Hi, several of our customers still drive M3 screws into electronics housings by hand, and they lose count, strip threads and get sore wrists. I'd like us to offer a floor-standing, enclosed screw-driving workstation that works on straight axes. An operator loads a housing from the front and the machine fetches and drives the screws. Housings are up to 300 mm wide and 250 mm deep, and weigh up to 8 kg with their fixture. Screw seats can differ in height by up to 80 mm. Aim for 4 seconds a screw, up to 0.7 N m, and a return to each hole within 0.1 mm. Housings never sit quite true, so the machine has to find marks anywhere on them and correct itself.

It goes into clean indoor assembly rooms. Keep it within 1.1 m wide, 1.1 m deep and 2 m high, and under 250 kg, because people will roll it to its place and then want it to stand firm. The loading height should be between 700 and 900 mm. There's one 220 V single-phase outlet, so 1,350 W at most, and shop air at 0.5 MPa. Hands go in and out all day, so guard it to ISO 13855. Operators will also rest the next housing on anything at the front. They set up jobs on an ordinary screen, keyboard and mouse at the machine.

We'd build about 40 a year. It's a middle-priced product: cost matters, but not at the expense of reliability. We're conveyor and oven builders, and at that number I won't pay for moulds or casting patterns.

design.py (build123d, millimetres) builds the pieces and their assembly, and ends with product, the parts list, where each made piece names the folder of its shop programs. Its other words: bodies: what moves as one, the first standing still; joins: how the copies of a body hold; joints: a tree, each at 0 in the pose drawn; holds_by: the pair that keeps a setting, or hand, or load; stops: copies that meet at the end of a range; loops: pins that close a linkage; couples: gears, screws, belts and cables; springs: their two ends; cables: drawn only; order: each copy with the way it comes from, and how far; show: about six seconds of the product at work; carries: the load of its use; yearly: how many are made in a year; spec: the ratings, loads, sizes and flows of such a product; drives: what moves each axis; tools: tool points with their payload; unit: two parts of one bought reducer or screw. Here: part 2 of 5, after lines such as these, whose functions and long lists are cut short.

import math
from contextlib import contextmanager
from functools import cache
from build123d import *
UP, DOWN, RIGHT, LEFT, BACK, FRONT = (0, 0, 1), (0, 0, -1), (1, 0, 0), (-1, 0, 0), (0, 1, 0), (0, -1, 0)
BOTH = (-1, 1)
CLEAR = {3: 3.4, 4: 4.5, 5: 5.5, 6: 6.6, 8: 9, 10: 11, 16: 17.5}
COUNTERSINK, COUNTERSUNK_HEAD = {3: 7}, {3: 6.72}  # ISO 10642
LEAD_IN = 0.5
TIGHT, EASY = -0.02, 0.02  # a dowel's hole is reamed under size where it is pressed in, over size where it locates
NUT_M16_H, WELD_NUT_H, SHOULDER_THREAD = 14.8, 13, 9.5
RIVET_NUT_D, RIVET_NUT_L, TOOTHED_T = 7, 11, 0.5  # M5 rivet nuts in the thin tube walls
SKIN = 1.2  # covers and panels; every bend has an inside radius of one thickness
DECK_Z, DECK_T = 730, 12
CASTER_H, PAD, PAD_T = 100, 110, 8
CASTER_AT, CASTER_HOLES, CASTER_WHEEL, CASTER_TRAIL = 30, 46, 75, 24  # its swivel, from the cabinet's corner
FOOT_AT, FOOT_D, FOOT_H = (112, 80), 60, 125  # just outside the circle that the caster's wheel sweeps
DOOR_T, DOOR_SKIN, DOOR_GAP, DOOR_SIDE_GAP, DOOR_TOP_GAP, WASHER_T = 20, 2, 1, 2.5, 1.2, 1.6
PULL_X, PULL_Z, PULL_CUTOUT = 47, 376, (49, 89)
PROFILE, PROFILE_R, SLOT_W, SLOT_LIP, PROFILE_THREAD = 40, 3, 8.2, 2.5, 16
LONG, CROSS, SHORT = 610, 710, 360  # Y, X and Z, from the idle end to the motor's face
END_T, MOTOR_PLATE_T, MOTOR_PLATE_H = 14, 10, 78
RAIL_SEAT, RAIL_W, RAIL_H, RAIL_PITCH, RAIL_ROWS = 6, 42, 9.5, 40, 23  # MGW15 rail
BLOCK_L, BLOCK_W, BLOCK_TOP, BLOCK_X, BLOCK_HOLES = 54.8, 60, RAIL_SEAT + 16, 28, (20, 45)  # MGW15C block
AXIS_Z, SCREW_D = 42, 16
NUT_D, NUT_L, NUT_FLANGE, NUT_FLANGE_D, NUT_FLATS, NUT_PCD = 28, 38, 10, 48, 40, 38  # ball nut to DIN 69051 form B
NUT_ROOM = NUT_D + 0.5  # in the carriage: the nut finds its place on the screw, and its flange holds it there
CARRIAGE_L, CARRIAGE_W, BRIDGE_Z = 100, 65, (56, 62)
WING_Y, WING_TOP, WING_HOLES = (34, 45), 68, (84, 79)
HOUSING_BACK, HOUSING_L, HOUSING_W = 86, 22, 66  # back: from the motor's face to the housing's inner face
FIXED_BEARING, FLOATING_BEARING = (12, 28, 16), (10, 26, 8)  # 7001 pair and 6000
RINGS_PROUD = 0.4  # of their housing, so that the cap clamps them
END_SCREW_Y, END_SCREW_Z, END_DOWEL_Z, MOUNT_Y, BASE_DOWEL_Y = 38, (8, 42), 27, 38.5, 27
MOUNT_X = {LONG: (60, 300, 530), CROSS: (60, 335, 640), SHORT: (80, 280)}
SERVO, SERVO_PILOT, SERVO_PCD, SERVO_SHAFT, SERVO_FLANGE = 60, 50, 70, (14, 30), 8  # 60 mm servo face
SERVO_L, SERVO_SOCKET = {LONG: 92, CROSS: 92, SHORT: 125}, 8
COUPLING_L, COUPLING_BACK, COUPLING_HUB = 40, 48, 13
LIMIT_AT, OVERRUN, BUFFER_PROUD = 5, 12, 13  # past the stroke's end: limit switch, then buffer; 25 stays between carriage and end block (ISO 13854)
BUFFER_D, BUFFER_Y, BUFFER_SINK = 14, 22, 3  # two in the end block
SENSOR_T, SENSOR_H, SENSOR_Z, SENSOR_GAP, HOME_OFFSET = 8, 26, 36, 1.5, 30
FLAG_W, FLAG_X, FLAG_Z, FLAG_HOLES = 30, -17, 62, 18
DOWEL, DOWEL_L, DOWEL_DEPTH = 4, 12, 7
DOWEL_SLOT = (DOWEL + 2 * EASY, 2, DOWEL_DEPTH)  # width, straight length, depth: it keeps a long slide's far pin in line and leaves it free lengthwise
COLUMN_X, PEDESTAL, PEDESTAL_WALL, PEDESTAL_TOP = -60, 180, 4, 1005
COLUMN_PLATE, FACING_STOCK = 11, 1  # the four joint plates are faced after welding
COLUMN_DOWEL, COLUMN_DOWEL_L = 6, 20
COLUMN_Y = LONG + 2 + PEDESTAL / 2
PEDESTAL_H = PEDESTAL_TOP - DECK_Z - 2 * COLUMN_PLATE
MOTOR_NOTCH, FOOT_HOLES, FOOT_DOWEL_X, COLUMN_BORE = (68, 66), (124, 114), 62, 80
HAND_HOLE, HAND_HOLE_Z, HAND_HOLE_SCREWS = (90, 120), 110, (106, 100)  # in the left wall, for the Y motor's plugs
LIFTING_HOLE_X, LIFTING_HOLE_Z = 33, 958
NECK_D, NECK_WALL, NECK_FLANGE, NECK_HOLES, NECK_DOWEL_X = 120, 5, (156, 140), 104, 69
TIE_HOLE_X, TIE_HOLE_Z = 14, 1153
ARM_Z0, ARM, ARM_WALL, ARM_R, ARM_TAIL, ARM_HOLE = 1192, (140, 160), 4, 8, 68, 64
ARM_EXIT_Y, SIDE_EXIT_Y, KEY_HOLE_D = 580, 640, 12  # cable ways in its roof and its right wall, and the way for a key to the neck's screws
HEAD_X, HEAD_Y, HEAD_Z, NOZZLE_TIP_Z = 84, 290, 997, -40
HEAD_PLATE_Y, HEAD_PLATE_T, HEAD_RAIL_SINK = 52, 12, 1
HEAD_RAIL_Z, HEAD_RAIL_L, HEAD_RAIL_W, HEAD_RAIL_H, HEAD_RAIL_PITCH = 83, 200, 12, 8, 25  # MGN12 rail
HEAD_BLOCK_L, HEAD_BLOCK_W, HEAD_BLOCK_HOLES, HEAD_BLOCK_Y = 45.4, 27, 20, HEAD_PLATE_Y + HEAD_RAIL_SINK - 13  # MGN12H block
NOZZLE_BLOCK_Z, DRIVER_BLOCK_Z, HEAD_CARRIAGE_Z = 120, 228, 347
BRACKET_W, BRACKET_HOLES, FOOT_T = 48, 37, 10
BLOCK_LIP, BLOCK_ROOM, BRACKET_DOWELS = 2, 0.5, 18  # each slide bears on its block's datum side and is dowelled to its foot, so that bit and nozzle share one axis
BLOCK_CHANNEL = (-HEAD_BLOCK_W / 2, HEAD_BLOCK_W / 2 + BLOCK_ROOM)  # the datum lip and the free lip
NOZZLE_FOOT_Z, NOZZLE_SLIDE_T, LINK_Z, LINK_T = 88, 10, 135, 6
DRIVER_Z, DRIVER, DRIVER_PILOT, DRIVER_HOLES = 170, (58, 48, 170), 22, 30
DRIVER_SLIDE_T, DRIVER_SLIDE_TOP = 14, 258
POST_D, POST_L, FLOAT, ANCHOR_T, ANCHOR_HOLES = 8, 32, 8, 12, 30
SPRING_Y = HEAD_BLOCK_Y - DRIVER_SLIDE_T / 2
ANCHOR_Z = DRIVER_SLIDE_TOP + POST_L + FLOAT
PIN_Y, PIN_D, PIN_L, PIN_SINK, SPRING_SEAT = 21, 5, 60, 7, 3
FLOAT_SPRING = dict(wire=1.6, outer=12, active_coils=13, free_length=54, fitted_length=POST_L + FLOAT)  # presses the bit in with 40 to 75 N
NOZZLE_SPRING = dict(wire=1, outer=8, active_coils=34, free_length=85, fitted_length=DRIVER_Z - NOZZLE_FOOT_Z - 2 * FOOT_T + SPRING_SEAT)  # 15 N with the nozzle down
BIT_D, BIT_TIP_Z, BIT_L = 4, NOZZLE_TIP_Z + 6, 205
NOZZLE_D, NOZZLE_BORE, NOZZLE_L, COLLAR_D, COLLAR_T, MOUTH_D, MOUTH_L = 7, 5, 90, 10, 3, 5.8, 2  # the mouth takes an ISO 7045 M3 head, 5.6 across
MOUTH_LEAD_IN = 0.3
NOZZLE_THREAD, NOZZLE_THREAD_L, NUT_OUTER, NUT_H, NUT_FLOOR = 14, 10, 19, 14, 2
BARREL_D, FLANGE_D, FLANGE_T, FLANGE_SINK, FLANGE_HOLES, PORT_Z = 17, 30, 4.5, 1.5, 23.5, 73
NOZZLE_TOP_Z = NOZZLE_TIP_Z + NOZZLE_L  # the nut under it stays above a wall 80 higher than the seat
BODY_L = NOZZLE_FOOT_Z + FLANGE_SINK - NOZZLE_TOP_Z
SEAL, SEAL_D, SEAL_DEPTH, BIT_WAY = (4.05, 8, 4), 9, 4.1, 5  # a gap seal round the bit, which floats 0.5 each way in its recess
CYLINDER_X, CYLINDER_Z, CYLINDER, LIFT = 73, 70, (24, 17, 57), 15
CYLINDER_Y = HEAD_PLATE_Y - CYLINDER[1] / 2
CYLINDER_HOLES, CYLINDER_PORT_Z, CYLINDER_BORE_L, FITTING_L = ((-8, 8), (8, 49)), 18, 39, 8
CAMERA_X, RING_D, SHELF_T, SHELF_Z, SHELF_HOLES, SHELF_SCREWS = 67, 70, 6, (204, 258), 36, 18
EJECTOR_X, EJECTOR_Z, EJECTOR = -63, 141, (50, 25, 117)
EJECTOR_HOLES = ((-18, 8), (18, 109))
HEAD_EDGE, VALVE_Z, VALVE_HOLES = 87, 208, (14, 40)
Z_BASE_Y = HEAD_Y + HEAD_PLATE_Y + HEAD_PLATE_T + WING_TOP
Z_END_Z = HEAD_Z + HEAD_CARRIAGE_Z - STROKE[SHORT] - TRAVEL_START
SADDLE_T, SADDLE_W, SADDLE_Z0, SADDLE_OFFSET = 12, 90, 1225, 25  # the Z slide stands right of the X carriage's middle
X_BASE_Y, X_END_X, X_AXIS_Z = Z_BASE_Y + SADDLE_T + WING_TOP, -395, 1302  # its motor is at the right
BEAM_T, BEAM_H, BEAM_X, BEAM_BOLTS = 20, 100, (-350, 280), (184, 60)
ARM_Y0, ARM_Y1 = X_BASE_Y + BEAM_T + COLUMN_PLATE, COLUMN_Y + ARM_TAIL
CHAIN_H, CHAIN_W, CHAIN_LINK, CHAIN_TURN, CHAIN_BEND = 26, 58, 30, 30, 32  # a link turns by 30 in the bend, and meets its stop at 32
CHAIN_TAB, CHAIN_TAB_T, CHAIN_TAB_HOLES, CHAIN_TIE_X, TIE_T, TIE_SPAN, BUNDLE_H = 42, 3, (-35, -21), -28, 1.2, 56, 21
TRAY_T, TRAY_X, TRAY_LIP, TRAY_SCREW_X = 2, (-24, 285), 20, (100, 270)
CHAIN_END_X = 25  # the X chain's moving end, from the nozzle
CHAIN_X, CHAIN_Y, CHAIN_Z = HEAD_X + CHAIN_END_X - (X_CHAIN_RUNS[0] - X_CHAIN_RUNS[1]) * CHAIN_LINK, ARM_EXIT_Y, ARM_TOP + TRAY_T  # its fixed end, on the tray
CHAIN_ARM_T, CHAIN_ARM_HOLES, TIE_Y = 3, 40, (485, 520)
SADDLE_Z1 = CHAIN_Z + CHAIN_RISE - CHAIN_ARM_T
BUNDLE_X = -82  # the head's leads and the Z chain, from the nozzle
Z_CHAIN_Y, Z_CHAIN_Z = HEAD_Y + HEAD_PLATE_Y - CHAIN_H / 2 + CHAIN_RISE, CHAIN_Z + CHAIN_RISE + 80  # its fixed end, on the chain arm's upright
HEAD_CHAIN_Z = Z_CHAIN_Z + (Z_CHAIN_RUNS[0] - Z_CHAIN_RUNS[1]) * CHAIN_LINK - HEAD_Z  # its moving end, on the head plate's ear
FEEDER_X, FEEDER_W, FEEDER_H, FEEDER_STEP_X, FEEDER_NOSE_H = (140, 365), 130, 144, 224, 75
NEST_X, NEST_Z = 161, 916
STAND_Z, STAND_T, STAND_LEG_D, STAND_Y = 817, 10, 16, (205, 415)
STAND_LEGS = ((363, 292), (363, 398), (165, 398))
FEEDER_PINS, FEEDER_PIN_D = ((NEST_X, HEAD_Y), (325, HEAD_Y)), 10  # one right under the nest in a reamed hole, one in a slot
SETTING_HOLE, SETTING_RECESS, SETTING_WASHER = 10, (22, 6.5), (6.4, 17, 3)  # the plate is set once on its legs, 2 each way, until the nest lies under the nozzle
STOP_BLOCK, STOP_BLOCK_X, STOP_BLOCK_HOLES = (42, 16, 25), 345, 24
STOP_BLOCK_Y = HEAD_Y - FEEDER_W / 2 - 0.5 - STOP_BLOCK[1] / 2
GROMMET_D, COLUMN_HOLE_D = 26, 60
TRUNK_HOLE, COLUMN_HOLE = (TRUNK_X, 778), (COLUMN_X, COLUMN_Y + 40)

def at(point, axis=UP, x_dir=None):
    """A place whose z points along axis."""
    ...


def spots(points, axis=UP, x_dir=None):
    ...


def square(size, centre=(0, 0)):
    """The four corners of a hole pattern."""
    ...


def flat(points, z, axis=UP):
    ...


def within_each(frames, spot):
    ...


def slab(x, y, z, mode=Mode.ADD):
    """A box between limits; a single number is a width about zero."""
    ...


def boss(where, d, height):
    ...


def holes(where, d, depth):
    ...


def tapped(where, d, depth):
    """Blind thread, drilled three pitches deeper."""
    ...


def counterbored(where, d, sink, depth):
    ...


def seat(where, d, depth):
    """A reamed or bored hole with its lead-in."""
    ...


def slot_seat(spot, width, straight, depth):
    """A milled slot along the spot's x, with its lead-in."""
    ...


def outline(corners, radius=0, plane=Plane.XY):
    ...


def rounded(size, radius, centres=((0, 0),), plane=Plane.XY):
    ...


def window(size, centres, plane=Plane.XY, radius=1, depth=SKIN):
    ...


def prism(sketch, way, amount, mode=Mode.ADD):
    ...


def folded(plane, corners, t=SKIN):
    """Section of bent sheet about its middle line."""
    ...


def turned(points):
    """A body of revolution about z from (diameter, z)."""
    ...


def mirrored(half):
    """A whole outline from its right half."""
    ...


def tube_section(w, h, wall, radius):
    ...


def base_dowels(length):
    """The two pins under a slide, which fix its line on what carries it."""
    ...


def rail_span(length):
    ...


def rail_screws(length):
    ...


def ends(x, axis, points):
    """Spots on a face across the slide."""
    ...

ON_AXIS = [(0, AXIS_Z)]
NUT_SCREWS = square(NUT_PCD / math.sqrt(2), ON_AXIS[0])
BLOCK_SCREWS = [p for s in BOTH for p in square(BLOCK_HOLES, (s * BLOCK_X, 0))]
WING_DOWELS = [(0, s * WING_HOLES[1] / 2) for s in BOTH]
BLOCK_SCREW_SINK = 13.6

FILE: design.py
def make_carriage():
    """Rides on two blocks under the cover; its wings rise on both sides of it."""
    half, (low, top), (inner, outer) = CARRIAGE_W / 2, BRIDGE_Z, WING_Y
    section = mirrored([(half, BLOCK_TOP), (half, low), (outer, low), (outer, WING_TOP), (inner, WING_TOP), (inner, top)])
    with BuildPart() as carriage:
        prism(outline(section, plane=Plane.YZ.offset(-CARRIAGE_L / 2)), RIGHT, CARRIAGE_L)
        holes(ends(CARRIAGE_L / 2, RIGHT, ON_AXIS), SCREW_D + 3, CARRIAGE_L)
        holes(ends(CARRIAGE_L / 2, RIGHT, ON_AXIS), NUT_ROOM, NUT_L + 2)
        tapped(ends(CARRIAGE_L / 2, RIGHT, NUT_SCREWS), 5, 12)
        counterbored(flat(BLOCK_SCREWS, top), 4, BLOCK_SCREW_SINK, top)
        holes(flat(square(WING_HOLES), WING_TOP), 5, WING_TOP - low)
        seat(flat(WING_DOWELS, WING_TOP), DOWEL + TIGHT, DOWEL_DEPTH)
        tapped(spots([(FLAG_X + s * FLAG_HOLES / 2, -outer, FLAG_Z) for s in BOTH], FRONT), 3, 6)
    return carriage.part


def make_sensor_flag():
    m, y, z = SKIN / 2, -WING_Y[1] - SKIN / 2, SENSOR_Z + SENSOR_H / 2 + SENSOR_GAP + SKIN / 2
    with BuildPart() as flag:
        prism(folded(Plane.YZ.offset(-FLAG_W / 2), [(y, FLAG_Z + 5), (y, z), (y - 9, z)]), RIGHT, FLAG_W)
        holes(spots([(s * FLAG_HOLES / 2, y - m, FLAG_Z) for s in BOTH], FRONT), CLEAR[3], SKIN)
    return flag.part


# ---------------------------------------------------------------- column, beam and saddle


def make_pedestal_foot():
    """Open at the front, where the Y motor reaches in."""
    with BuildPart() as foot:
        extrude(rounded((PEDESTAL, PEDESTAL), 2 * PEDESTAL_WALL), amount=COLUMN_PLATE)
        window((MOTOR_NOTCH[0], 2 * PEDESTAL), [(0, COLUMN_HOLE[1] - COLUMN_Y + 36 - PEDESTAL)], radius=30, depth=COLUMN_PLATE)
        holes(flat(square(FOOT_HOLES), COLUMN_PLATE), 10, COLUMN_PLATE)
        seat(flat([(s * FOOT_DOWEL_X, 0) for s in BOTH], 0, DOWN), COLUMN_DOWEL + EASY, COLUMN_PLATE)
    return foot.part


def make_pedestal_shell():
    t, half = PEDESTAL_WALL, (PEDESTAL - PEDESTAL_WALL) / 2
    with BuildPart() as shell:
        prism(folded(Plane.XY, mirrored([(half, PEDESTAL / 2 - 2 * t), (half, -half)]), t), UP, PEDESTAL_H)
        window((MOTOR_NOTCH[0], 2 * MOTOR_NOTCH[1]), [(0, 0)], Plane.XZ.offset(half), radius=4, depth=t)
        holes(spots([(s * LIFTING_HOLE_X, -PEDESTAL / 2, LIFTING_HOLE_Z - DECK_Z - COLUMN_PLATE) for s in BOTH], FRONT), 14, t)
        window(HAND_HOLE, [(0, HAND_HOLE_Z)], Plane.YZ.offset(-half), radius=20, depth=t)
        holes(spots([(-PEDESTAL / 2, y, z) for y, z in square(HAND_HOLE_SCREWS, (0, HAND_HOLE_Z))], LEFT), 4, t)
    return shell.part


def make_pedestal_back():
    with BuildPart() as back:
        slab(PEDESTAL - PEDESTAL_WALL, (0, PEDESTAL_H), (0, PEDESTAL_WALL))
    return back.part


def make_hand_hole_cover():
    with BuildPart() as cover:
        extrude(rounded((HAND_HOLE_SCREWS[0] + 16, HAND_HOLE[1] + 16), 6), amount=SKIN)
        holes(flat(square(HAND_HOLE_SCREWS), SKIN), CLEAR[4], SKIN)
    return cover.part


def make_pedestal_top():
    with BuildPart() as top:
        extrude(rounded((PEDESTAL, PEDESTAL), 2 * PEDESTAL_WALL), amount=COLUMN_PLATE)
        holes(flat([(0, 0)], COLUMN_PLATE), COLUMN_BORE, COLUMN_PLATE)
        holes(flat(square(NECK_HOLES), COLUMN_PLATE), 8, COLUMN_PLATE)
        seat(flat([(s * NECK_DOWEL_X, 0) for s in BOTH], COLUMN_PLATE), COLUMN_DOWEL + TIGHT, COLUMN_PLATE)
    return top.part


def make_neck_flange():
    with BuildPart() as flange:
        extrude(rounded(NECK_FLANGE, 12), amount=COLUMN_PLATE)
        holes(flat([(0, 0)], COLUMN_PLATE), COLUMN_BORE, COLUMN_PLATE)
        holes(flat(square(NECK_HOLES), COLUMN_PLATE), CLEAR[8], COLUMN_PLATE)
        seat(flat([(s * NECK_DOWEL_X, 0) for s in BOTH], 0, DOWN), COLUMN_DOWEL + EASY, COLUMN_PLATE)
    return flange.part


NECK_Z0 = PEDESTAL_TOP + COLUMN_PLATE


def make_neck():
    with BuildPart() as neck:
        with BuildSketch():
            Circle(NECK_D / 2)
            Circle(NECK_D / 2 - NECK_WALL, mode=Mode.SUBTRACT)
        extrude(amount=ARM_Z0 - NECK_Z0)
        turn = math.degrees(math.asin(2 * TIE_HOLE_X / NECK_D))
        holes([Rot(0, 0, s * turn) * at((0, -NECK_D / 2, TIE_HOLE_Z - NECK_Z0), FRONT) for s in BOTH], 6.5, 2 * NECK_WALL)
    return neck.part


def make_column_arm():
    """Along z from its front end; the cables come up through its floor and leave through its roof and its right wall."""
    with BuildPart() as arm:
        extrude(tube_section(*ARM, ARM_WALL, ARM_R), amount=ARM_Y1 - ARM_Y0)
        holes([at((0, -ARM[1] / 2, COLUMN_Y - ARM_Y0), FRONT)], COLUMN_BORE, ARM_WALL)
        holes([at((0, ARM[1] / 2, ARM_EXIT_Y - ARM_Y0), BACK)], ARM_HOLE, ARM_WALL)
        holes([at((-ARM[0] / 2, X_AXIS_Z - ARM_Z0 - ARM[1] / 2, SIDE_EXIT_Y - ARM_Y0), LEFT)], GROMMET_D, ARM_WALL)
        holes(spots([(x, ARM[1] / 2, z) for x, z in square(NECK_HOLES, (0, COLUMN_Y - ARM_Y0))], BACK), KEY_HOLE_D, ARM[1])
        holes(spots([(COLUMN_X - CHAIN_X - x, ARM[1] / 2, CHAIN_Y - ARM_Y0) for x in CHAIN_TAB_HOLES], BACK), 4, ARM_WALL)
    return arm.part


def make_arm_cap():
    with BuildPart() as cap:
        extrude(rounded(tuple(v - ARM_WALL for v in ARM), ARM_R - ARM_WALL / 2), amount=ARM_WALL)
    return cap.part


BEAM_DOWELS = [(s * BEAM_BOLTS[0] / 2, 0) for s in BOTH]


def make_arm_flange():
    """Origin on the X slide's middle line"""
    ear = BEAM_BOLTS[0] / 2 + 16
    with BuildPart() as flange:
        prism(outline(mirrored([(ARM[0] / 2, ARM_Z0 - X_AXIS_Z), (ARM[0] / 2, -BEAM_H / 2), (ear, -BEAM_H / 2), (ear, BEAM_H / 2)]), ARM_R), UP, COLUMN_PLATE)
        holes(flat(square(BEAM_BOLTS), COLUMN_PLATE), CLEAR[8], COLUMN_PLATE)
        seat(flat(BEAM_DOWELS, COLUMN_PLATE), COLUMN_DOWEL + EASY, COLUMN_PLATE)
    return flange.part


X_MOUNTS = [(X_END_X + x, s * MOUNT_Y) for x in MOUNT_X[CROSS] for s in BOTH]
X_DOWEL, X_SLOT = flat([(X_END_X + x, y) for x, y in base_dowels(CROSS)], 0)
BEAM_SINK = 8


def make_beam():
    """The X slide lies on z = 0"""
    with BuildPart() as beam:
        extrude(rounded((BEAM_X[1] - BEAM_X[0], BEAM_H), 3, [(sum(BEAM_X) / 2, 0)]), amount=-BEAM_T)
        counterbored(flat(X_MOUNTS, -BEAM_T, DOWN), 5, BEAM_SINK, BEAM_T)
        holes(flat(square(BEAM_BOLTS, (COLUMN_X, 0)), 0), 8, BEAM_T)
        seat([X_DOWEL], DOWEL + EASY, DOWEL_DEPTH)
        slot_seat(X_SLOT, *DOWEL_SLOT)
        seat(flat([(COLUMN_X + x, y) for x, y in BEAM_DOWELS], -BEAM_T, DOWN), COLUMN_DOWEL + TIGHT, COLUMN_DOWEL_L / 2)
        tapped(spots([(x, BEAM_H / 2, -BEAM_T / 2) for x in TRAY_SCREW_X], BACK), 4, 10)
    return beam.part


Z_MOUNTS = [(s * MOUNT_Y, Z_END_Z + x - X_AXIS_Z) for x in MOUNT_X[SHORT] for s in BOTH]
SADDLE_SCREWS = square(WING_HOLES, (-SADDLE_OFFSET, 0))
SINK_M5 = 5.5


def make_saddle():
    """Joins the Z slide's base (on z = 0) to the X carriage; the slide's screws go in from behind, above and below the beam"""
    low, high = (z - X_AXIS_Z for z in (SADDLE_Z0, SADDLE_Z1))
    half, left = SADDLE_W / 2, -SADDLE_OFFSET - CARRIAGE_L / 2 - 2
    with BuildPart() as saddle:
        prism(outline([(half, low), (half, high), (-half, high), (left, WING_Y[1] + 3), (left, -WING_Y[1] - 3), (-half - 3, low)], 6), DOWN, SADDLE_T)
        counterbored(flat(SADDLE_SCREWS, 0), 5, SINK_M5, SADDLE_T)
        counterbored(flat(Z_MOUNTS, -SADDLE_T, DOWN), 5, SINK_M5, SADDLE_T)
        seat(flat([(x - SADDLE_OFFSET, y) for x, y in WING_DOWELS], -SADDLE_T, DOWN), DOWEL + EASY, SADDLE_T)
        seat(flat([(-y, Z_END_Z + x - X_AXIS_Z) for x, y in base_dowels(SHORT)], 0), DOWEL + EASY, SADDLE_T)
        tapped(spots([(s * CHAIN_ARM_HOLES / 2, high, -SADDLE_T / 2) for s in BOTH], BACK), 4, 9)
    return saddle.part


TRAY_SCREWS = [(x, X_BASE_Y + BEAM_T / 2) for x in TRAY_SCREW_X]


def make_chain_tray():
    """Carries the X chain's lower run; it lies on the column's arm and the beam's edge, with a lip along the back"""
    m, rear = TRAY_T / 2, CHAIN_Y + CHAIN_W / 2 + 6
    with BuildPart() as tray:
        prism(folded(Plane.YZ.offset(TRAY_X[0]), [(X_BASE_Y + 2, m), (rear, m), (rear, TRAY_LIP)], TRAY_T), RIGHT, TRAY_X[1] - TRAY_X[0])
        holes(flat([*TRAY_SCREWS, *[(CHAIN_X + x, CHAIN_Y) for x in CHAIN_TAB_HOLES]], TRAY_T), CLEAR[4], TRAY_T)
    return tray.part


CHAIN_ARM_SCREWS = [(s * CHAIN_ARM_HOLES / 2, Z_BASE_Y + SADDLE_T / 2) for s in BOTH]
TAB_W, TAB_TOP = TIE_SPAN - 4, -CHAIN_H / 2 - 1  # what a tie goes round, and how near a chain's pivot its seat may come


def make_chain_arm():
    """Reaches from the saddle's top edge back to the X chain's moving end; its upright carries the Z chain"""
    t, m, left, right = CHAIN_ARM_T, CHAIN_ARM_T / 2, BUNDLE_X - TAB_W / 2, BUNDLE_X + TAB_W / 2
    front, rear, edge, face = Z_BASE_Y + 0.5, CHAIN_Y + CHAIN_W / 2, CHAIN_END_X + TAB_TOP, Z_CHAIN_Y - CHAIN_H / 2
    root, pivot = face + 14, Z_CHAIN_Z - SADDLE_Z1
    corners = [(left, root), (right + 10, root), (right + 10, front), (SADDLE_W / 2, front), (SADDLE_W / 2, front + 30), (edge, front + 90), (edge, rear), (left + 40, rear), (left, rear - 40)]
    with BuildPart() as arm:
        prism(outline(corners, 3), UP, t)
        prism(folded(Plane.YZ.offset(left), [(root + 10, m), (face - m, m), (face - m, pivot + TAB_TOP)], t), RIGHT, TAB_W)
        holes(flat([*CHAIN_ARM_SCREWS, *[(CHAIN_END_X + x, CHAIN_Y) for x in CHAIN_TAB_HOLES]], t), CLEAR[4], t)
        holes(spots([(BUNDLE_X, face, pivot + z) for z in CHAIN_TAB_HOLES], BACK), CLEAR[4], t)
        window((4, 8), [(right + 2, y) for y in TIE_Y], radius=1.5, depth=t)  # cable ties
    return arm.part


# ---------------------------------------------------------------- head

HEAD_RAIL_SCREWS = [(0, HEAD_RAIL_Z + (k + 0.5) * HEAD_RAIL_PITCH) for k in range(HEAD_RAIL_L // HEAD_RAIL_PITCH)]
HEAD_SCREWS = square(WING_HOLES[::-1], (0, HEAD_CARRIAGE_Z))
ANCHOR_SCREWS = [(s * ANCHOR_HOLES / 2, ANCHOR_Z + ANCHOR_T / 2) for s in BOTH]
CYLINDER_SCREWS = [(CYLINDER_X + x, CYLINDER_Z + z) for x, z in CYLINDER_HOLES]
EJECTOR_SCREWS = [(EJECTOR_X + x, EJECTOR_Z + z) for x, z in EJECTOR_HOLES]
BRACKET_X, BRACKET_DOWEL_X = ([s * pitch / 2 for s in BOTH] for pitch in (BRACKET_HOLES, BRACKET_DOWELS))
NOZZLE_SLIDE_Y = HEAD_BLOCK_Y - NOZZLE_SLIDE_T / 2


def make_head_plate():
    """Its face is z = 0 and y the height above the head's origin; the rail lies in a groove, the lift cylinder on the leg, the Z chain on the ear."""
    top, left, leg = HEAD_CARRIAGE_Z + CARRIAGE_L / 2, EJECTOR_X - EJECTOR[0] / 2, CYLINDER_X - CYLINDER[0] / 2 - 1
    ear_left, ear_right, ear_top = BUNDLE_X - TAB_W / 2, BUNDLE_X + TAB_W / 2, HEAD_CHAIN_Z + TAB_TOP
    ear = [(-20, top), (ear_right, top + 36), (ear_right, ear_top), (ear_left, ear_top), (ear_left, top + 30), (-48, top - 30)]
    corners = [(-26, 70), (26, 70), (26, 108), (leg, 108), (leg, CYLINDER_Z), (HEAD_EDGE, CYLINDER_Z), (HEAD_EDGE, 278), (48, 278), (48, top), *ear, (-48, 262), (left, 262), (left, EJECTOR_Z), (-26, EJECTOR_Z)]
    with BuildPart() as plate:
        prism(outline(corners, 6.5), DOWN, HEAD_PLATE_T)
        slab(HEAD_RAIL_W + 0.1, (0, top), (-HEAD_RAIL_SINK, 0), Mode.SUBTRACT)
        holes(flat(HEAD_RAIL_SCREWS + CYLINDER_SCREWS, 0), 3, HEAD_PLATE_T)
        holes(flat([*ANCHOR_SCREWS, *EJECTOR_SCREWS, *[(BUNDLE_X, HEAD_CHAIN_Z + z) for z in CHAIN_TAB_HOLES]], 0), 4, HEAD_PLATE_T)
        counterbored(flat(HEAD_SCREWS, 0), 5, SINK_M5, HEAD_PLATE_T)
        seat(flat([(y, HEAD_CARRIAGE_Z) for _, y in WING_DOWELS], -HEAD_PLATE_T, DOWN), DOWEL + EASY, HEAD_PLATE_T)
        holes(flat([(CAMERA_X + s * SHELF_SCREWS / 2, z + SHELF_T / 2) for z in SHELF_Z for s in BOTH], 0), CLEAR[3], HEAD_PLATE_T)
        tapped(spots([(HEAD_EDGE, VALVE_Z + z, -HEAD_PLATE_T / 2) for z in VALVE_HOLES], RIGHT), 3, 8)
    return plate.part


def block_slide(low, high, t):
    """A plate on a guide block (z = 0), with one lip against the block's datum side and one clear of it; its foot is screwed and dowelled under it."""
    with BuildPart() as slide:
        extrude(rounded((BRACKET_W, high - low), 1, [(0, (high + low) / 2)], Plane.XY.offset(-BLOCK_LIP)), amount=t + BLOCK_LIP)
        slab(BLOCK_CHANNEL, (low, high), (-BLOCK_LIP, 0), Mode.SUBTRACT)
        tapped(spots([(x, low, t / 2) for x in BRACKET_X], FRONT), 4, 11)
        seat(spots([(x, low, t / 2) for x in BRACKET_DOWEL_X], FRONT), DOWEL + EASY, DOWEL_L / 2 + 0.5)
    return slide.part


def make_driver_slide():
    """On the upper block; y as on the head plate"""
    t = DRIVER_SLIDE_T
    with BuildPart() as slide:
        add(block_slide(DRIVER_Z, DRIVER_SLIDE_TOP, t))
        counterbored(flat(square(HEAD_BLOCK_HOLES, (0, DRIVER_BLOCK_Z)), t), 3, t - 7, t)
        tapped([at((0, DRIVER_SLIDE_TOP, t / 2), BACK)], 5, 10)
    return slide.part


def make_driver_foot():
    """The driver's pilot centres in its bore; the nozzle spring seats in its underside."""
    front = -DRIVER[1] / 2
    with BuildPart() as foot:
        extrude(rounded((BRACKET_W, HEAD_BLOCK_Y - front), 4, [(0, (HEAD_BLOCK_Y + front) / 2)]), amount=FOOT_T)
        seat(flat([(0, 0)], FOOT_T), DRIVER_PILOT, FOOT_T)
        seat(flat([(x, SPRING_Y) for x in BRACKET_DOWEL_X], FOOT_T), DOWEL + TIGHT, DOWEL_L / 2)
        counterbored(flat([*square(DRIVER_HOLES), *[(x, SPRING_Y) for x in BRACKET_X]], 0, DOWN), 4, 4, FOOT_T)
        holes(flat([(0, PIN_Y)], 0, DOWN), CLEAR[6], FOOT_T)
        holes(flat([(0, PIN_Y)], 0, DOWN), NOZZLE_SPRING["outer"] + 1, SPRING_SEAT)
    return foot.part


def make_spring_anchor():
    """The float spring bears under it, and the shoulder bolt's head rests on it"""
    front = HEAD_BLOCK_Y - DRIVER_SLIDE_T
    with BuildPart() as anchor:
        extrude(rounded((ANCHOR_HOLES + 12, HEAD_PLATE_Y - front), 1, [(0, (HEAD_PLATE_Y + front) / 2)]), amount=ANCHOR_T)
        holes(flat([(0, SPRING_Y)], ANCHOR_T), 6.3, ANCHOR_T)
        counterbored(spots([(x, front, ANCHOR_T / 2) for x, _ in ANCHOR_SCREWS], FRONT), 4, 4, HEAD_PLATE_Y - front)
    return anchor.part


POST_STUB, POST_RELIEF, POST_RELIEF_D, POST_THREAD = 8, 2, 3.8, 11


def make_spring_post():
    """Guides the float spring; its top meets the anchor after 8 mm"""
    with BuildPart() as post:
        turned([(0, -POST_STUB), (4, -POST_STUB), (5, 0.5 - POST_STUB), (5, -POST_RELIEF), (POST_RELIEF_D, -POST_RELIEF), (POST_RELIEF_D, 0), (POST_D, 0), (POST_D, POST_L - 0.3), (POST_D - 0.6, POST_L), (0, POST_L)])
        tapped(flat([(0, 0)], POST_L), 5, POST_THREAD)
    return post.part


def spring(sizes):
    with BuildPart() as coil:
        with BuildSketch():
            Circle(sizes["outer"] / 2)
            Circle(sizes["outer"] / 2 - sizes["wire"], mode=Mode.SUBTRACT)
        extrude(amount=sizes["fitted_length"])
    return coil.part


def make_float_spring():
    return spring(FLOAT_SPRING)


def make_nozzle_spring():
    return spring(NOZZLE_SPRING)


def make_nozzle_slide():
    """On the lower block; y as on the head plate."""
    t = NOZZLE_SLIDE_T
    with BuildPart() as slide:
        add(block_slide(NOZZLE_FOOT_Z + FOOT_T, LINK_Z, t))
        counterbored(flat(square(HEAD_BLOCK_HOLES, (0, NOZZLE_BLOCK_Z)), t), 3, t - 5, t)
        tapped(spots([(x, LINK_Z, t / 2) for x in BRACKET_X], BACK), 4, 11)
    return slide.part


def make_nozzle_foot():
    """The nozzle body's flange centres in the recess underneath."""
    front = -FLANGE_D / 2 - 3
    with BuildPart() as foot:
        extrude(rounded((BRACKET_W, HEAD_BLOCK_Y - front), 4, [(0, (HEAD_BLOCK_Y + front) / 2)]), amount=FOOT_T)
        seat(flat([(0, 0)], 0, DOWN), FLANGE_D, FLANGE_SINK)
        holes(flat([(0, 0)], FOOT_T), BIT_WAY, FOOT_T)
        seat(flat([(x, NOZZLE_SLIDE_Y) for x in BRACKET_DOWEL_X], FOOT_T), DOWEL + TIGHT, DOWEL_L / 2)
        holes(flat([(0, s * FLANGE_HOLES / 2) for s in BOTH], FOOT_T), 3, FOOT_T)
        counterbored(flat([(x, NOZZLE_SLIDE_Y) for x in BRACKET_X], 0, DOWN), 4, 4, FOOT_T)
        seat(flat([(0, PIN_Y)], FOOT_T), PIN_D + TIGHT, PIN_SINK)
    return foot.part


def make_lift_link():
    front, end = HEAD_BLOCK_Y - NOZZLE_SLIDE_T, CYLINDER_X + 8
    corners = [(-BRACKET_W / 2, front), (end, front), (end, HEAD_PLATE_Y - 2), (end - 30, HEAD_PLATE_Y - 2), (end - 42, HEAD_BLOCK_Y), (-BRACKET_W / 2, HEAD_BLOCK_Y)]
    with BuildPart() as link:
        prism(outline(corners, 3), UP, LINK_T)
        holes(flat([(x, NOZZLE_SLIDE_Y) for x in BRACKET_X], LINK_T), CLEAR[4], LINK_T)
        holes(flat([(CYLINDER_X, CYLINDER_Y)], LINK_T), CLEAR[3], LINK_T)
    return link.part


BODY_RELIEF, BODY_RELIEF_D, BODY_BORE, BODY_GUIDE, PORT_FLAT, PORT_FACE = 3, 12.4, 6, 10, 7, 10


def make_nozzle_body():
    """Sealed round the bit at the top, with a side port for the vacuum; z = 0 is the nozzle's seat."""
    thread, neck, under = NOZZLE_THREAD, NOZZLE_THREAD_L + BODY_RELIEF, BODY_L - FLANGE_T
    with BuildPart() as body:
        turned([(BODY_BORE, 0), (thread - 1.4, 0), (thread, 0.7), (thread, NOZZLE_THREAD_L), (BODY_RELIEF_D, NOZZLE_THREAD_L), (BODY_RELIEF_D, neck), (BARREL_D, neck), (BARREL_D, under),
                (FLANGE_D - 0.04, under), (FLANGE_D - 0.04, BODY_L - 0.3), (FLANGE_D - 0.64, BODY_L), (SEAL_D, BODY_L), (SEAL_D, BODY_L - SEAL_DEPTH),
                (BIT_WAY, BODY_L - SEAL_DEPTH), (BIT_WAY, BODY_L - BODY_GUIDE), (BODY_BORE, BODY_L - BODY_GUIDE)])
        holes([at((-BARREL_D / 2, 0, PORT_Z - NOZZLE_TOP_Z), LEFT)], 5, BARREL_D / 2)
        holes([at((-BARREL_D / 2, 0, PORT_Z - NOZZLE_TOP_Z), LEFT)], PORT_FACE, BARREL_D / 2 - PORT_FLAT)
        holes(flat([(0, s * FLANGE_HOLES / 2) for s in BOTH], BODY_L), CLEAR[3], FLANGE_T)
    return body.part


def make_bit_seal():
    """It centres itself on the bit without gripping it, and the vacuum draws it onto the floor of its recess"""
    return make_ring(*SEAL)


def make_nozzle():
    under = NOZZLE_L - COLLAR_T
    with BuildPart() as nozzle:
        turned([(MOUTH_D, MOUTH_LEAD_IN), (MOUTH_D + 2 * MOUTH_LEAD_IN, 0), (NOZZLE_D, 0), (NOZZLE_D, under), (COLLAR_D, under), (COLLAR_D, NOZZLE_L), (NOZZLE_BORE, NOZZLE_L), (NOZZLE_BORE, MOUTH_L), (MOUTH_D, MOUTH_L)])
    return nozzle.part


def make_nozzle_nut():
    """A knurled cap that clamps the nozzle's collar to the body."""
    with BuildPart() as nut:
        turned([(NOZZLE_D + 0.1, 0), (NUT_OUTER - 2, 0), (NUT_OUTER, 1), (NUT_OUTER, NUT_H - 0.5), (NUT_OUTER - 1, NUT_H), (NOZZLE_THREAD, NUT_H), (NOZZLE_THREAD, NUT_FLOOR + 2),
                (NOZZLE_THREAD - 1, NUT_FLOOR + 2), (NOZZLE_THREAD - 1, NUT_FLOOR), (NOZZLE_D + 0.1, NUT_FLOOR)])
    return nut.part


def make_camera_shelf():
    """One carries the camera and one the ring light, on the same axis."""
    with BuildPart() as shelf:
        with BuildSketch() as plan:
            Circle(RING_D / 2 - 3)
            Rectangle(30, HEAD_PLATE_Y, align=(Align.CENTER, Align.MIN))
            fillet(plan.vertices().filter_by(lambda v: 1 < v.Y < HEAD_PLATE_Y - 1), 7)
        extrude(amount=SHELF_T)
        holes(flat([(0, 0)], SHELF_T), 32, SHELF_T)
        holes(flat(square(SHELF_HOLES), SHELF_T), CLEAR[3], SHELF_T)
        tapped(spots([(s * SHELF_SCREWS / 2, HEAD_PLATE_Y, SHELF_T / 2) for s in BOTH], BACK), 3, 9)
    return shelf.part


# ---------------------------------------------------------------- presenter stand

STOP_BLOCK_SCREWS = [(STOP_BLOCK_X + s * STOP_BLOCK_HOLES / 2, STOP_BLOCK_Y) for s in BOTH]

def make_stand_plate():
    """The presenter's two pins drop into it, so that the nest comes back to its taught place."""
    (front, rear), x0, x1, ear = STAND_Y, FEEDER_X[0] - 3, FEEDER_X[1] + 5, STAND_LEGS[0][0] + 17
    with BuildPart() as plate:
        prism(outline([(x0, front), (x1, front), (ear, front + 70), (ear, rear), (x0, rear)], 4), UP, STAND_T)
        holes(flat(STAND_LEGS, STAND_T), SETTING_HOLE, STAND_T)
        holes(flat(STAND_LEGS, STAND_T), *SETTING_RECESS)
        seat(flat(FEEDER_PINS[:1], STAND_T), FEEDER_PIN_D + EASY, STAND_T)
        with BuildSketch():
            with Locations(FEEDER_PINS[1]):
                SlotOverall(FEEDER_PIN_D + 6, FEEDER_PIN_D + 0.2)
        extrude(amount=STAND_T, mode=Mode.SUBTRACT)
        holes(flat(STOP_BLOCK_SCREWS, STAND_T), CLEAR[4], STAND_T)
    return plate.part


def make_stand_leg():
    h, d = STAND_Z - DECK_Z, STAND_LEG_D
    with BuildPart() as leg:
        turned([(0, 0), (d - 1, 0), (d, 0.5), (d, h - 0.5), (d - 1, h), (0, h)])
        tapped([at((0, 0, h)), at((0, 0, 0), DOWN)], 6, 16)
    return leg.part


def make_stop_block():
    """Guides the presenter down onto its pins after refilling or cleaning."""
    with BuildPart() as block:
        extrude(rounded(STOP_BLOCK[:2], 2), amount=STOP_BLOCK[2])
        tapped(flat([(s * STOP_BLOCK_HOLES / 2, 0) for s in BOTH], 0, DOWN), 4, 12)
    return block.part


# ---------------------------------------------------------------- standard fasteners

ORIGIN = [Location()]


def hexagon(across_flats, z):
    with BuildSketch(Plane.XY.offset(z)) as sketch:
        RegularPolygon(across_flats / 2, 6, major_radius=False)
    return sketch.sketch


def shank(d, length):
    tip = min(0.12 * d, 0.6)
    return [(0, -length), (d - 2 * tip, -length), (d, tip - length), (d, 0)]


def make_cap_screw(d, length):
    head, key = {3: (5.5, 2.5), 4: (7, 3), 5: (8.5, 4), 6: (10, 5), 8: (13, 6), 10: (16, 8)}[d]
    with BuildPart() as screw:
        turned([*shank(d, length), (head, 0), (head, 0.9 * d), (0.9 * head, d), (0, d)])
        extrude(hexagon(key, d), amount=-0.55 * d, mode=Mode.SUBTRACT)
    return screw.part


def make_button_screw(d, length):
    head, key = {3: (5.7, 2), 4: (7.6, 2.5), 5: (9.5, 3), 6: (10.5, 4), 8: (14, 5)}[d]
    h = 0.55 * d
    with BuildPart() as screw:
        turned([*shank(d, length), (head, 0), (head, 0.15 * h), (0.85 * head, 0.55 * h), (0.5 * head, h), (0, h)])
        extrude(hexagon(key, h), amount=-0.6 * h, mode=Mode.SUBTRACT)
    return screw.part


def make_countersunk_screw(d, length):
    """z = 0 is the top of its head."""
    head, key = COUNTERSUNK_HEAD[d], {3: 2}[d]
    with BuildPart() as screw:
        turned([*shank(d, length)[:-1], (d, (d - head) / 2), (head, 0), (0, 0)])
        extrude(hexagon(key, 0), amount=-0.4 * d, mode=Mode.SUBTRACT)
    return screw.part


def make_shoulder_screw(shoulder):
    """ISO 7379, 6 mm shoulder, M5; z = 0 is the shoulder's seat."""
    with BuildPart() as screw:
        turned([*shank(5, SHOULDER_THREAD), (5.98, 0), (5.98, shoulder), (10, shoulder), (10, shoulder + 4), (9, shoulder + 4.5), (0, shoulder + 4.5)])
        extrude(hexagon(3, shoulder + 4.5), amount=-2.5, mode=Mode.SUBTRACT)
    return screw.part


def make_nut(d, across_flats, height):
    with BuildPart() as nut:
        extrude(hexagon(across_flats, 0), amount=height)
        holes(flat([(0, 0)], height), d, height)
    return nut.part


def make_stop_nut():
    with BuildPart() as nut:
        extrude(hexagon(7, 0), amount=3.2)
        turned([(0, 3.2), (6.6, 3.2), (5.6, 5), (0, 5)])
        holes(flat([(0, 0)], 5), 4, 5)
    return nut.part


def make_ring(bore, outside, height):
    with BuildPart() as ring:
        turned([(bore, 0), (outside, 0), (outside, height), (bore, height)])
    return ring.part


def make_dowel(d, length):
    with BuildPart() as pin:
        turned([(0, 0), (0.8 * d, 0), (d, 0.1 * d), (d, length - 0.1 * d), (0.8 * d, length), (0, length)])
    return pin.part


def make_diamond_pin(d, length):
    """Its free half is relieved along x, the line of its pair, so that it takes up an error in their pitch."""
    with BuildPart() as pin:
        add(make_dowel(d, length))
        for s in BOTH:
            relief = [(s * x * d, y * d) for x, y in ((0.35, 0), (0.1, 0.55), (1, 0.55), (1, -0.55), (0.1, -0.55))]
            prism(outline(relief, plane=Plane.XY.offset(length / 2)), UP, length / 2, Mode.SUBTRACT)
    return pin.part


def make_locating_pin():
    """Its stud points to -z."""
    d = FEEDER_PIN_D - 0.01
    with BuildPart() as pin:
        turned([*shank(5, 7), (d, 0), (d, 5), (d - 3, 8), (0, 8)])
        extrude(hexagon(4, 8), amount=-3, mode=Mode.SUBTRACT)
    return pin.part


def make_clinch_nut():
    with BuildPart() as nut:
        turned([(4, -0.9), (5.4, -0.9), (5.4, 0), (7.9, 0), (7.9, 2), (4, 2)])
    return nut.part


def make_rivet_nut():
    d = RIVET_NUT_D
    with BuildPart() as nut:
        turned([(5, 0), (d + 2 * LEAD_IN, 0), (d, -LEAD_IN), (d, -RIVET_NUT_L), (5, -RIVET_NUT_L)])
    return nut.part


def make_stud():
    with BuildPart() as stud:
        turned([(0, 0), (4, 0), (4, 9.5), (3.1, 10), (0, 10)])
    return stud.part


def make_slot_nut():
    """For the 8 mm slot; z = 0 is the profile's face."""
    with BuildPart() as nut:
        slab(16, 16, (-SLOT_LIP - 5, -SLOT_LIP))
        slab(SLOT_W - 0.3, 16, (-SLOT_LIP, -0.5))
        holes(ORIGIN, 5, 10)
    return nut.part


# ---------------------------------------------------------------- bought parts inside the slides


def rail_outline(w, h, play=0):
    """A profile rail with its two ball tracks."""
    x = w / 2 + play
    return mirrored([(x, -play), (x, h - 4 + play), (x - 1, h - 3.2), (x - 1, h - 2.6), (x, h - 1.8 - play), (x, h + play)])


def make_wide_rail(length):
    x0, x1 = rail_span(length)
    with BuildPart() as rail:
        prism(outline(rail_outline(RAIL_W, RAIL_H), plane=Plane.YZ.offset(x0)), RIGHT, x1 - x0)
        holes(flat(rail_screws(length), RAIL_H), CLEAR[4], RAIL_H)
        holes(flat(rail_screws(length), RAIL_H), 8, 4.5)
    return rail.part


def guide_block(length, width, z, rail, pattern, thread, depth):
    """Steel body between two end caps with wipers; z = 0 is the rail's underside."""
    with BuildPart() as block:
        slab(0.7 * length, width, z)
        slab(length, width - 1, (z[0], z[1] - 0.5))
        prism(outline(rail_outline(*rail, 0.03), plane=Plane.YZ.offset(-length)), RIGHT, 2 * length, Mode.SUBTRACT)
        holes(flat(square(pattern), z[1]), thread, depth)
    return block.part


def make_wide_block():
    return guide_block(BLOCK_L, BLOCK_W, (3.4, BLOCK_TOP - RAIL_SEAT), (RAIL_W, RAIL_H), BLOCK_HOLES, 4, 4.2)


def make_head_rail():
    with BuildPart() as rail:
        prism(outline(rail_outline(HEAD_RAIL_W, HEAD_RAIL_H), plane=Plane.YZ.offset(HEAD_RAIL_Z)), RIGHT, HEAD_RAIL_L)
        counterbored(flat([(z, 0) for _, z in HEAD_RAIL_SCREWS], HEAD_RAIL_H), 3, 4.5, HEAD_RAIL_H)
    return rail.part


def make_head_block():
    return guide_block(HEAD_BLOCK_L, HEAD_BLOCK_W, (3, 13), (HEAD_RAIL_W, HEAD_RAIL_H), HEAD_BLOCK_HOLES, 3, 3.5)


def fixed_journal(length):
    """Where the bearing pair begins and ends."""
    end = length - HOUSING_BACK + HOUSING_L + RINGS_PROUD
    return end - FIXED_BEARING[2], end


def make_ball_screw(length):
    """Along z from the slide's idle end: 10 floating journal, 12 fixed journal with M12 x 1, 10 drive end."""
    tip, (shoulder, nut), end = END_T - FLOATING_BEARING[2], fixed_journal(length), length - COUPLING_BACK + 15
    with BuildPart() as screw:
        turned([(0, tip), (9, tip), (10, tip + 0.5), (10, END_T), (14, END_T), (SCREW_D, END_T + 1), (SCREW_D, shoulder - 0.5), (15, shoulder), (12, shoulder),
                (12, nut + 14.5), (11, nut + 15), (10, nut + 15), (10, end - 0.5), (9, end), (0, end)])
    return screw.part


def make_ball_nut():
    """DIN 69051 form B, with six holes for M5; z = 0 is the flange's seat."""
    with BuildPart() as nut:
        turned([(SCREW_D + 0.1, -NUT_L), (NUT_D - 1, -NUT_L), (NUT_D - 0.04, 0.5 - NUT_L), (NUT_D - 0.04, 0), (NUT_FLANGE_D, 0), (NUT_FLANGE_D, NUT_FLANGE), (SCREW_D + 0.1, NUT_FLANGE)])
        for s in BOTH:
            slab(NUT_FLANGE_D, (s * NUT_FLATS / 2, s * NUT_FLANGE_D), (0, NUT_FLANGE), Mode.SUBTRACT)
        holes(flat([*[(y, z - AXIS_Z) for y, z in NUT_SCREWS], *[(s * NUT_PCD / 2, 0) for s in BOTH]], NUT_FLANGE), CLEAR[5], NUT_FLANGE)
    return nut.part


def make_inner_ring(bearing):
    return make_ring(bearing[0], bearing[0] + 5.1, bearing[2])


def make_outer_ring(bearing):
    bore, outside, width = bearing[0] + 5.2, *bearing[1:]
    with BuildPart() as ring:
        turned([(bore, 0), (outside - 0.6, 0), (outside, 0.3), (outside, width - 0.3), (outside - 0.6, width), (bore, width)])
    return ring.part


def make_locknut():
    with BuildPart() as nut:
        boss(ORIGIN, 16, 5)
        extrude(hexagon(17, 5), amount=8)
        holes(flat([(0, 0)], 13), 12, 13)
    return nut.part


def make_coupling():
    """Two slit clamp hubs, two disc packs and the spacer between them."""
    near, far, shaft = COUPLING_HUB, COUPLING_L - COUPLING_HUB, SERVO_SHAFT[0]
    with BuildPart() as coupling:
        turned([(10, 0), (31, 0), (32, 0.5), (32, near), (26, near), (26, near + 3), (32, near + 3), (32, far - 3), (26, far - 3), (26, far), (32, far), (32, COUPLING_L - 0.5), (31, COUPLING_L),
                (shaft, COUPLING_L), (shaft, far), (shaft + 1, far), (shaft + 1, near), (10, near)])
        for z in (0, far):
            slab(1, (0, 16), (z, z + COUPLING_HUB), Mode.SUBTRACT)
            holes([at((16, 11, z + COUPLING_HUB / 2), RIGHT)], 6, 11)
    return coupling.part


def make_servo(length):
    """Flange on z = 0, shaft toward -z; behind the stator are the brake, if any, and the encoder."""
    corners = square(SERVO_PCD / math.sqrt(2))
    with BuildPart() as servo:
        extrude(rounded((SERVO, SERVO), 4), amount=length - 22)
        extrude(rounded((SERVO - 4, SERVO - 4), 10, plane=Plane.XY.offset(length - 22)), amount=22)
        window((20, 20), square(SERVO), Plane.XY.offset(length + SERVO_FLANGE), radius=4.5, depth=length)
        boss([at((0, 0, 0), DOWN)], SERVO_PILOT - 0.03, 3)
        holes(flat(corners, SERVO_FLANGE), CLEAR[5], SERVO_FLANGE)
        holes([at((0, 0, -3), DOWN)], SERVO_SHAFT[0] + 0.1, 15)
        holes([at((0, 0, 12), DOWN)], 30.6, 50)
        for z in (length - 44, length - 19):
            slab(20, (SERVO / 2 - 2, SERVO / 2 + SERVO_SOCKET), (z, z + 16))  # power and encoder sockets
    return servo.part


def make_servo_rotor():
    d, reach = SERVO_SHAFT
    with BuildPart() as rotor:
        turned([(0, -reach), (d - 1, -reach), (d, 0.5 - reach), (d, 12.1), (30, 12.1), (30, 61.9), (0, 61.9)])
    return rotor.part


def make_buffer():
    h = BUFFER_SINK + BUFFER_PROUD
    with BuildPart() as pad:
        turned([(0, 0), (BUFFER_D, 0), (BUFFER_D, h - 1), (BUFFER_D - 2, h), (0, h)])
    return pad.part


def make_sensor():
    """Senses the flag at its upper end; the lead leaves at the lower. Its slot sets the trip 1.5 each way."""
    with BuildPart() as sensor:
        extrude(rounded((12, SENSOR_H), 1.5), amount=SENSOR_T)
        window((CLEAR[3] + 3, CLEAR[3]), [(0, 0)], radius=1.6, depth=SENSOR_T)
    return sensor.part


def chain_cheeks(x, outer, reach):
    """The outer plates round a pivot's holes, or the inner ones with its pins; z runs across the chain."""
    z0, z1 = (CHAIN_W / 2 - 2, CHAIN_W / 2) if outer else (CHAIN_W / 2 - 4.2, CHAIN_W / 2 - 2.2)
    for s in BOTH:
        side = [at((x, 0, s * z0), (0, 0, s))]
        slab((x, x + reach), CHAIN_H, (s * z0, s * z1))
        boss(side, CHAIN_H, 2)
        holes(within_each(side, Pos(0, 0, 2)), 8.2, 2) if outer else boss(side, 8, 4)


def make_chain_link():
    gap = CHAIN_H / 2 + 0.3
    with BuildPart() as link:
        chain_cheeks(0, True, CHAIN_LINK - gap)
        chain_cheeks(CHAIN_LINK, False, gap - CHAIN_LINK)
        for s in BOTH:
            slab((gap, CHAIN_LINK - gap), CHAIN_H, (s * (CHAIN_W / 2 - 4.2), s * CHAIN_W / 2))
            slab((10, CHAIN_LINK - 10), (s * (CHAIN_H / 2 - 2.5), s * CHAIN_H / 2), CHAIN_W - 8)
    return link.part


def make_chain_end(outer):
    """The end bracket: its pivot is the origin, its tab is screwed down, and a tie passes under the tab."""
    root, under = CHAIN_TIE_X + 5, -CHAIN_H / 2
    with BuildPart() as end:
        chain_cheeks(0, outer, root)
        slab((root, TAB_TOP), (under, under + CHAIN_TAB_T), CHAIN_W - 4.4 * (not outer))
        slab((-CHAIN_TAB, root), (under, under + CHAIN_TAB_T), TAB_W - 0.2)
        slab((CHAIN_TIE_X - 2.6, CHAIN_TIE_X + 2.6), (under, under + TIE_T), CHAIN_W, Mode.SUBTRACT)
        holes(spots([(x, under + CHAIN_TAB_T, 0) for x in CHAIN_TAB_HOLES], BACK), CLEAR[4], CHAIN_TAB_T)
    return end.part


# ---------------------------------------------------------------- bought parts of the head


def make_driver():
    w, d, h = DRIVER
    with BuildPart() as driver:
        extrude(rounded((w, d), 10), amount=h)
        window((2, 2), [(x, -d / 2) for x in range(-15, 16, 6)], Plane.XY.offset(h / 2), radius=0.5, depth=h / 2 - 12)  # cooling ribs
        boss([at((0, 0, 0), DOWN)], DRIVER_PILOT - 0.04, 6)
        boss(flat([(0, 0)], h), 18, 16)  # keyed plug
        holes([at((0, 0, -6), DOWN)], 12.1, 46)
        holes(flat(square(DRIVER_HOLES), 0, DOWN), 4, 9)
    return driver.part


def make_driver_chuck():
    """A sprung ring catches the bit's groove, and a flat drives it."""
    end = BIT_TIP_Z + BIT_L - DRIVER_Z
    with BuildPart() as chuck:
        turned([(BIT_D + 0.05, -18), (11, -18), (12, -17.5), (12, 39.9), (0, 39.9), (0, end), (BIT_D + 0.05, end),
                (BIT_D + 0.05, end - 10.2), (BIT_D - 0.7, end - 10.6), (BIT_D - 0.7, end - 11.4), (BIT_D + 0.05, end - 11.8)])
        slab((1.05, 3), BIT_D, (end - 5, end))
    return chuck.part


def make_bit():
    """Cross recess no. 1 on a 4 mm half-moon shank."""
    with BuildPart() as bit:
        turned([(0, 0), (0.8, 0), (3, 2.5), (3, 80), (BIT_D, 82), (BIT_D, BIT_L - 12), (BIT_D - 0.8, BIT_L - 11.5), (BIT_D - 0.8, BIT_L - 10.5), (BIT_D, BIT_L - 10), (BIT_D, BIT_L), (0, BIT_L)])
        slab((1, 3), BIT_D, (BIT_L - 5.5, BIT_L), Mode.SUBTRACT)
        window((2, 2), square(2.7), radius=0.3, depth=5)
    return bit.part


def make_cylinder():
    w, d, h = CYLINDER
    with BuildPart() as cylinder:
        extrude(rounded((w, d), 2), amount=h)
        boss([at((w / 2, 0, CYLINDER_PORT_Z), RIGHT)], 9, FITTING_L)  # throttle with push-in fitting
        holes(flat([(0, 0)], h), 6.1, CYLINDER_BORE_L)
        holes(spots([(x, -d / 2, z) for x, z in CYLINDER_HOLES], FRONT), CLEAR[3], d)
    return cylinder.part


ROD_L = LINK_Z - CYLINDER_Z - CYLINDER[2] + CYLINDER_BORE_L


def make_cylinder_rod():
    with BuildPart() as rod:
        boss(ORIGIN, 6, ROD_L)
        holes(flat([(0, 0)], ROD_L), 3, 8)
    return rod.part


def make_vacuum_fitting():
    with BuildPart() as fitting:
        turned([(2.5, -3.5), (5, -3.5), (5, 0), (9, 0), (9, 13), (7, 13), (7, 14), (9, 14), (9, 15), (4, 15), (4, 5), (2.5, 5)])
    return fitting.part


def make_ejector():
    """Venturi, supply valve, filter and pressure switch; its back is y = 0."""
    w, d, h = EJECTOR
    with BuildPart() as ejector:
        extrude(rounded((w, d), 3, [(0, -d / 2)]), amount=h)
        holes(spots([(x, -d, z) for x, z in EJECTOR_HOLES], FRONT), CLEAR[4], d)
        boss(flat([(s * 12, -d / 2) for s in BOTH], h), 11, FITTING_L)  # air in, and on to the lift valve
        boss(flat([(12, -d / 2)], 0, DOWN), 9, FITTING_L)  # vacuum
    return ejector.part


def make_ejector_plug():
    with BuildPart() as plug:
        turned([(0, 0), (22, 0), (22, 14), (12, 24), (8, 36), (0, 36)])
    return plug.part


def make_ejector_filter():
    with BuildPart() as bowl:
        extrude(rounded((26, 12), 5), amount=14)
    return bowl.part


def make_lift_valve():
    """Lies on the head plate's edge (z = 0)."""
    with BuildPart() as valve:
        extrude(rounded((22, 66), 2, [(-5, 33)]), amount=18)
        holes(flat([(0, z) for z in VALVE_HOLES], 18), CLEAR[3], 18)
        boss([at((-6, 52, 18)), at((-6, 0, 9), FRONT)], 9, FITTING_L)  # air in and out
        slab((-12, 0), (66, 66 + FITTING_L), (4, 14))  # keyed plug
    return valve.part


def make_camera():
    """Stands on z = 0 with its lens downward."""
    with BuildPart() as camera:
        extrude(rounded((44, 44), 4), amount=29)
        turned([(0, -45), (24, -45), (24, -48), (29, -48), (29, -36), (27, -36), (27, -30), (29, -30), (29, -16), (25, -16), (25, 0), (0, 0)])
        boss(flat([(8, 0)], 29), 12, 10)
        holes(flat(square(SHELF_HOLES), 0, DOWN), 3, 6)
    return camera.part


def make_ring_light():
    with BuildPart() as light:
        turned([(34, 0), (RING_D, 0), (RING_D, -16), (RING_D - 6, -16), (34, -9)])
        holes(flat(square(SHELF_HOLES), 0), 3, 6)
    return light.part


# ---------------------------------------------------------------- screw presenter (x as on the deck)


FEEDER_SOCKET_Y, FEEDER_SOCKET_Z = 45, 27


def make_feeder():
    (x0, x1), y0 = FEEDER_X, HEAD_Y - FEEDER_W / 2 + 2
    nest = NEST_Z - STAND_Z - STAND_T
    with BuildPart() as feeder:
        prism(outline([(x0, 0), (x1 - 2, 0), (x1 - 2, FEEDER_H), (FEEDER_STEP_X, FEEDER_H), (FEEDER_STEP_X, FEEDER_NOSE_H), (x0, FEEDER_NOSE_H)], 4, Plane.XZ.offset(-y0)), BACK, FEEDER_W - 4)
        slab((FEEDER_STEP_X + 25, x1 - 30), (y0 + 12, y0 + FEEDER_W - 16), (60, FEEDER_H), Mode.SUBTRACT)  # hopper
        for s in BOTH:
            slab((NEST_X + 14, FEEDER_STEP_X), (HEAD_Y + s * 1.6, HEAD_Y + s * 5), (FEEDER_NOSE_H, nest))  # vibrating track
        boss(flat([(NEST_X, HEAD_Y + 14)], FEEDER_NOSE_H), 36, nest - FEEDER_NOSE_H)  # separating disc
        holes(flat([(NEST_X, HEAD_Y)], nest), 3.2, 12)
        holes(flat(FEEDER_PINS, 0, DOWN), 5, 9)
    return feeder.part


def make_feeder_casing():
    x1, step = FEEDER_X[1], FEEDER_STEP_X
    corners = [(179, 0), (x1, 0), (x1, FEEDER_H), (step, FEEDER_H), (step, FEEDER_NOSE_H), (193, FEEDER_NOSE_H), (193, 50), (204, 44), (193, 25), (179, 13)]
    with BuildPart() as casing:
        extrude(outline(corners, 2, Plane.XZ), amount=FEEDER_W / 2, both=True)
        slab((0, x1 - 2), FEEDER_W - 4, (0, FEEDER_H), Mode.SUBTRACT)
        boss([at((x1, FEEDER_SOCKET_Y, FEEDER_SOCKET_Z), RIGHT)], 12, 4)
    return casing.part


def make_feeder_lid():
    with BuildPart() as lid:
        slab((FEEDER_STEP_X + 20, FEEDER_X[1] - 25), FEEDER_W - 18, (0, 2))
    return lid.part


# ---------------------------------------------------------------- bought parts of the cabinet and hood


CASTER_AXLE = (0, CASTER_TRAIL, CASTER_WHEEL / 2 - CASTER_H)


def make_caster_plate():
    """Its top is z = 0; the fork turns on its race and king pin."""
    with BuildPart() as plate:
        extrude(rounded((CASTER_HOLES + 14, CASTER_HOLES + 14), 6), amount=-3)
        turned([(0, -3), (46, -3), (46, -9), (12, -9), (12, -17.1), (18, -17.1), (18, -20), (0, -20)])
        holes(flat(square(CASTER_HOLES), 0), CLEAR[6], 3)
    return plate.part


def make_caster_fork():
    """The wheel trails toward +y."""
    with BuildPart() as fork:
        turned([(12.1, -9), (46, -9), (46, -17), (12.1, -17)])
        for x in (-16, 13):
            prism(outline([(-16, -17), (18, -17), (34, -58), (31, -71), (18, -71), (-16, -32)], 2, Plane.YZ.offset(x)), RIGHT, 3)
        boss([at((-19, *CASTER_AXLE[1:]), RIGHT)], 8, 38)
    return fork.part


def make_caster_wheel():
    with BuildPart() as wheel:
        turned([(8.1, -12.8), (20, -12.8), (24, -8), (56, -8), (58, -12), (70, -12), (CASTER_WHEEL, -8), (CASTER_WHEEL, 8), (70, 12), (58, 12), (56, 8), (24, 8), (20, 12.8), (8.1, 12.8)])
    return wheel.part


def make_levelling_foot():
    with BuildPart() as foot:
        turned([(0, 0), (FOOT_D, 0), (FOOT_D, 6), (FOOT_D - 10, 12), (26, 18), (16, 18), (16, FOOT_H - 1), (14, FOOT_H), (0, FOOT_H)])
        extrude(hexagon(22, 18), amount=10)
    return foot.part


def snap_body(cutout, depth, wall=SKIN):
    """What passes through a panel's cut-out (face at z = 0), with a barb at each side."""
    w, h = (v - 0.3 for v in cutout)
    extrude(rounded((w, h), 1.5), amount=-depth)
    for s in BOTH:
        prism(outline([(s * w / 2, -wall - 0.05), (s * (w / 2 + 0.65), -wall - 0.05), (s * w / 2, -wall - 6)], plane=Plane.XZ.offset(h / 4)), BACK, h / 2)


def make_door_pull():
    w, h = PULL_CUTOUT
    with BuildPart() as pull:
        snap_body(PULL_CUTOUT, 14, DOOR_SKIN)
        extrude(rounded((w + 6, h + 6), 3), amount=1.5)
        window((w - 3, h - 3), [(0, 0)], radius=1, depth=12.8)
        slab((w / 2 - 14, w / 2 - 1), h - 3, (0, 1.5))  # finger lip
    return pull.part
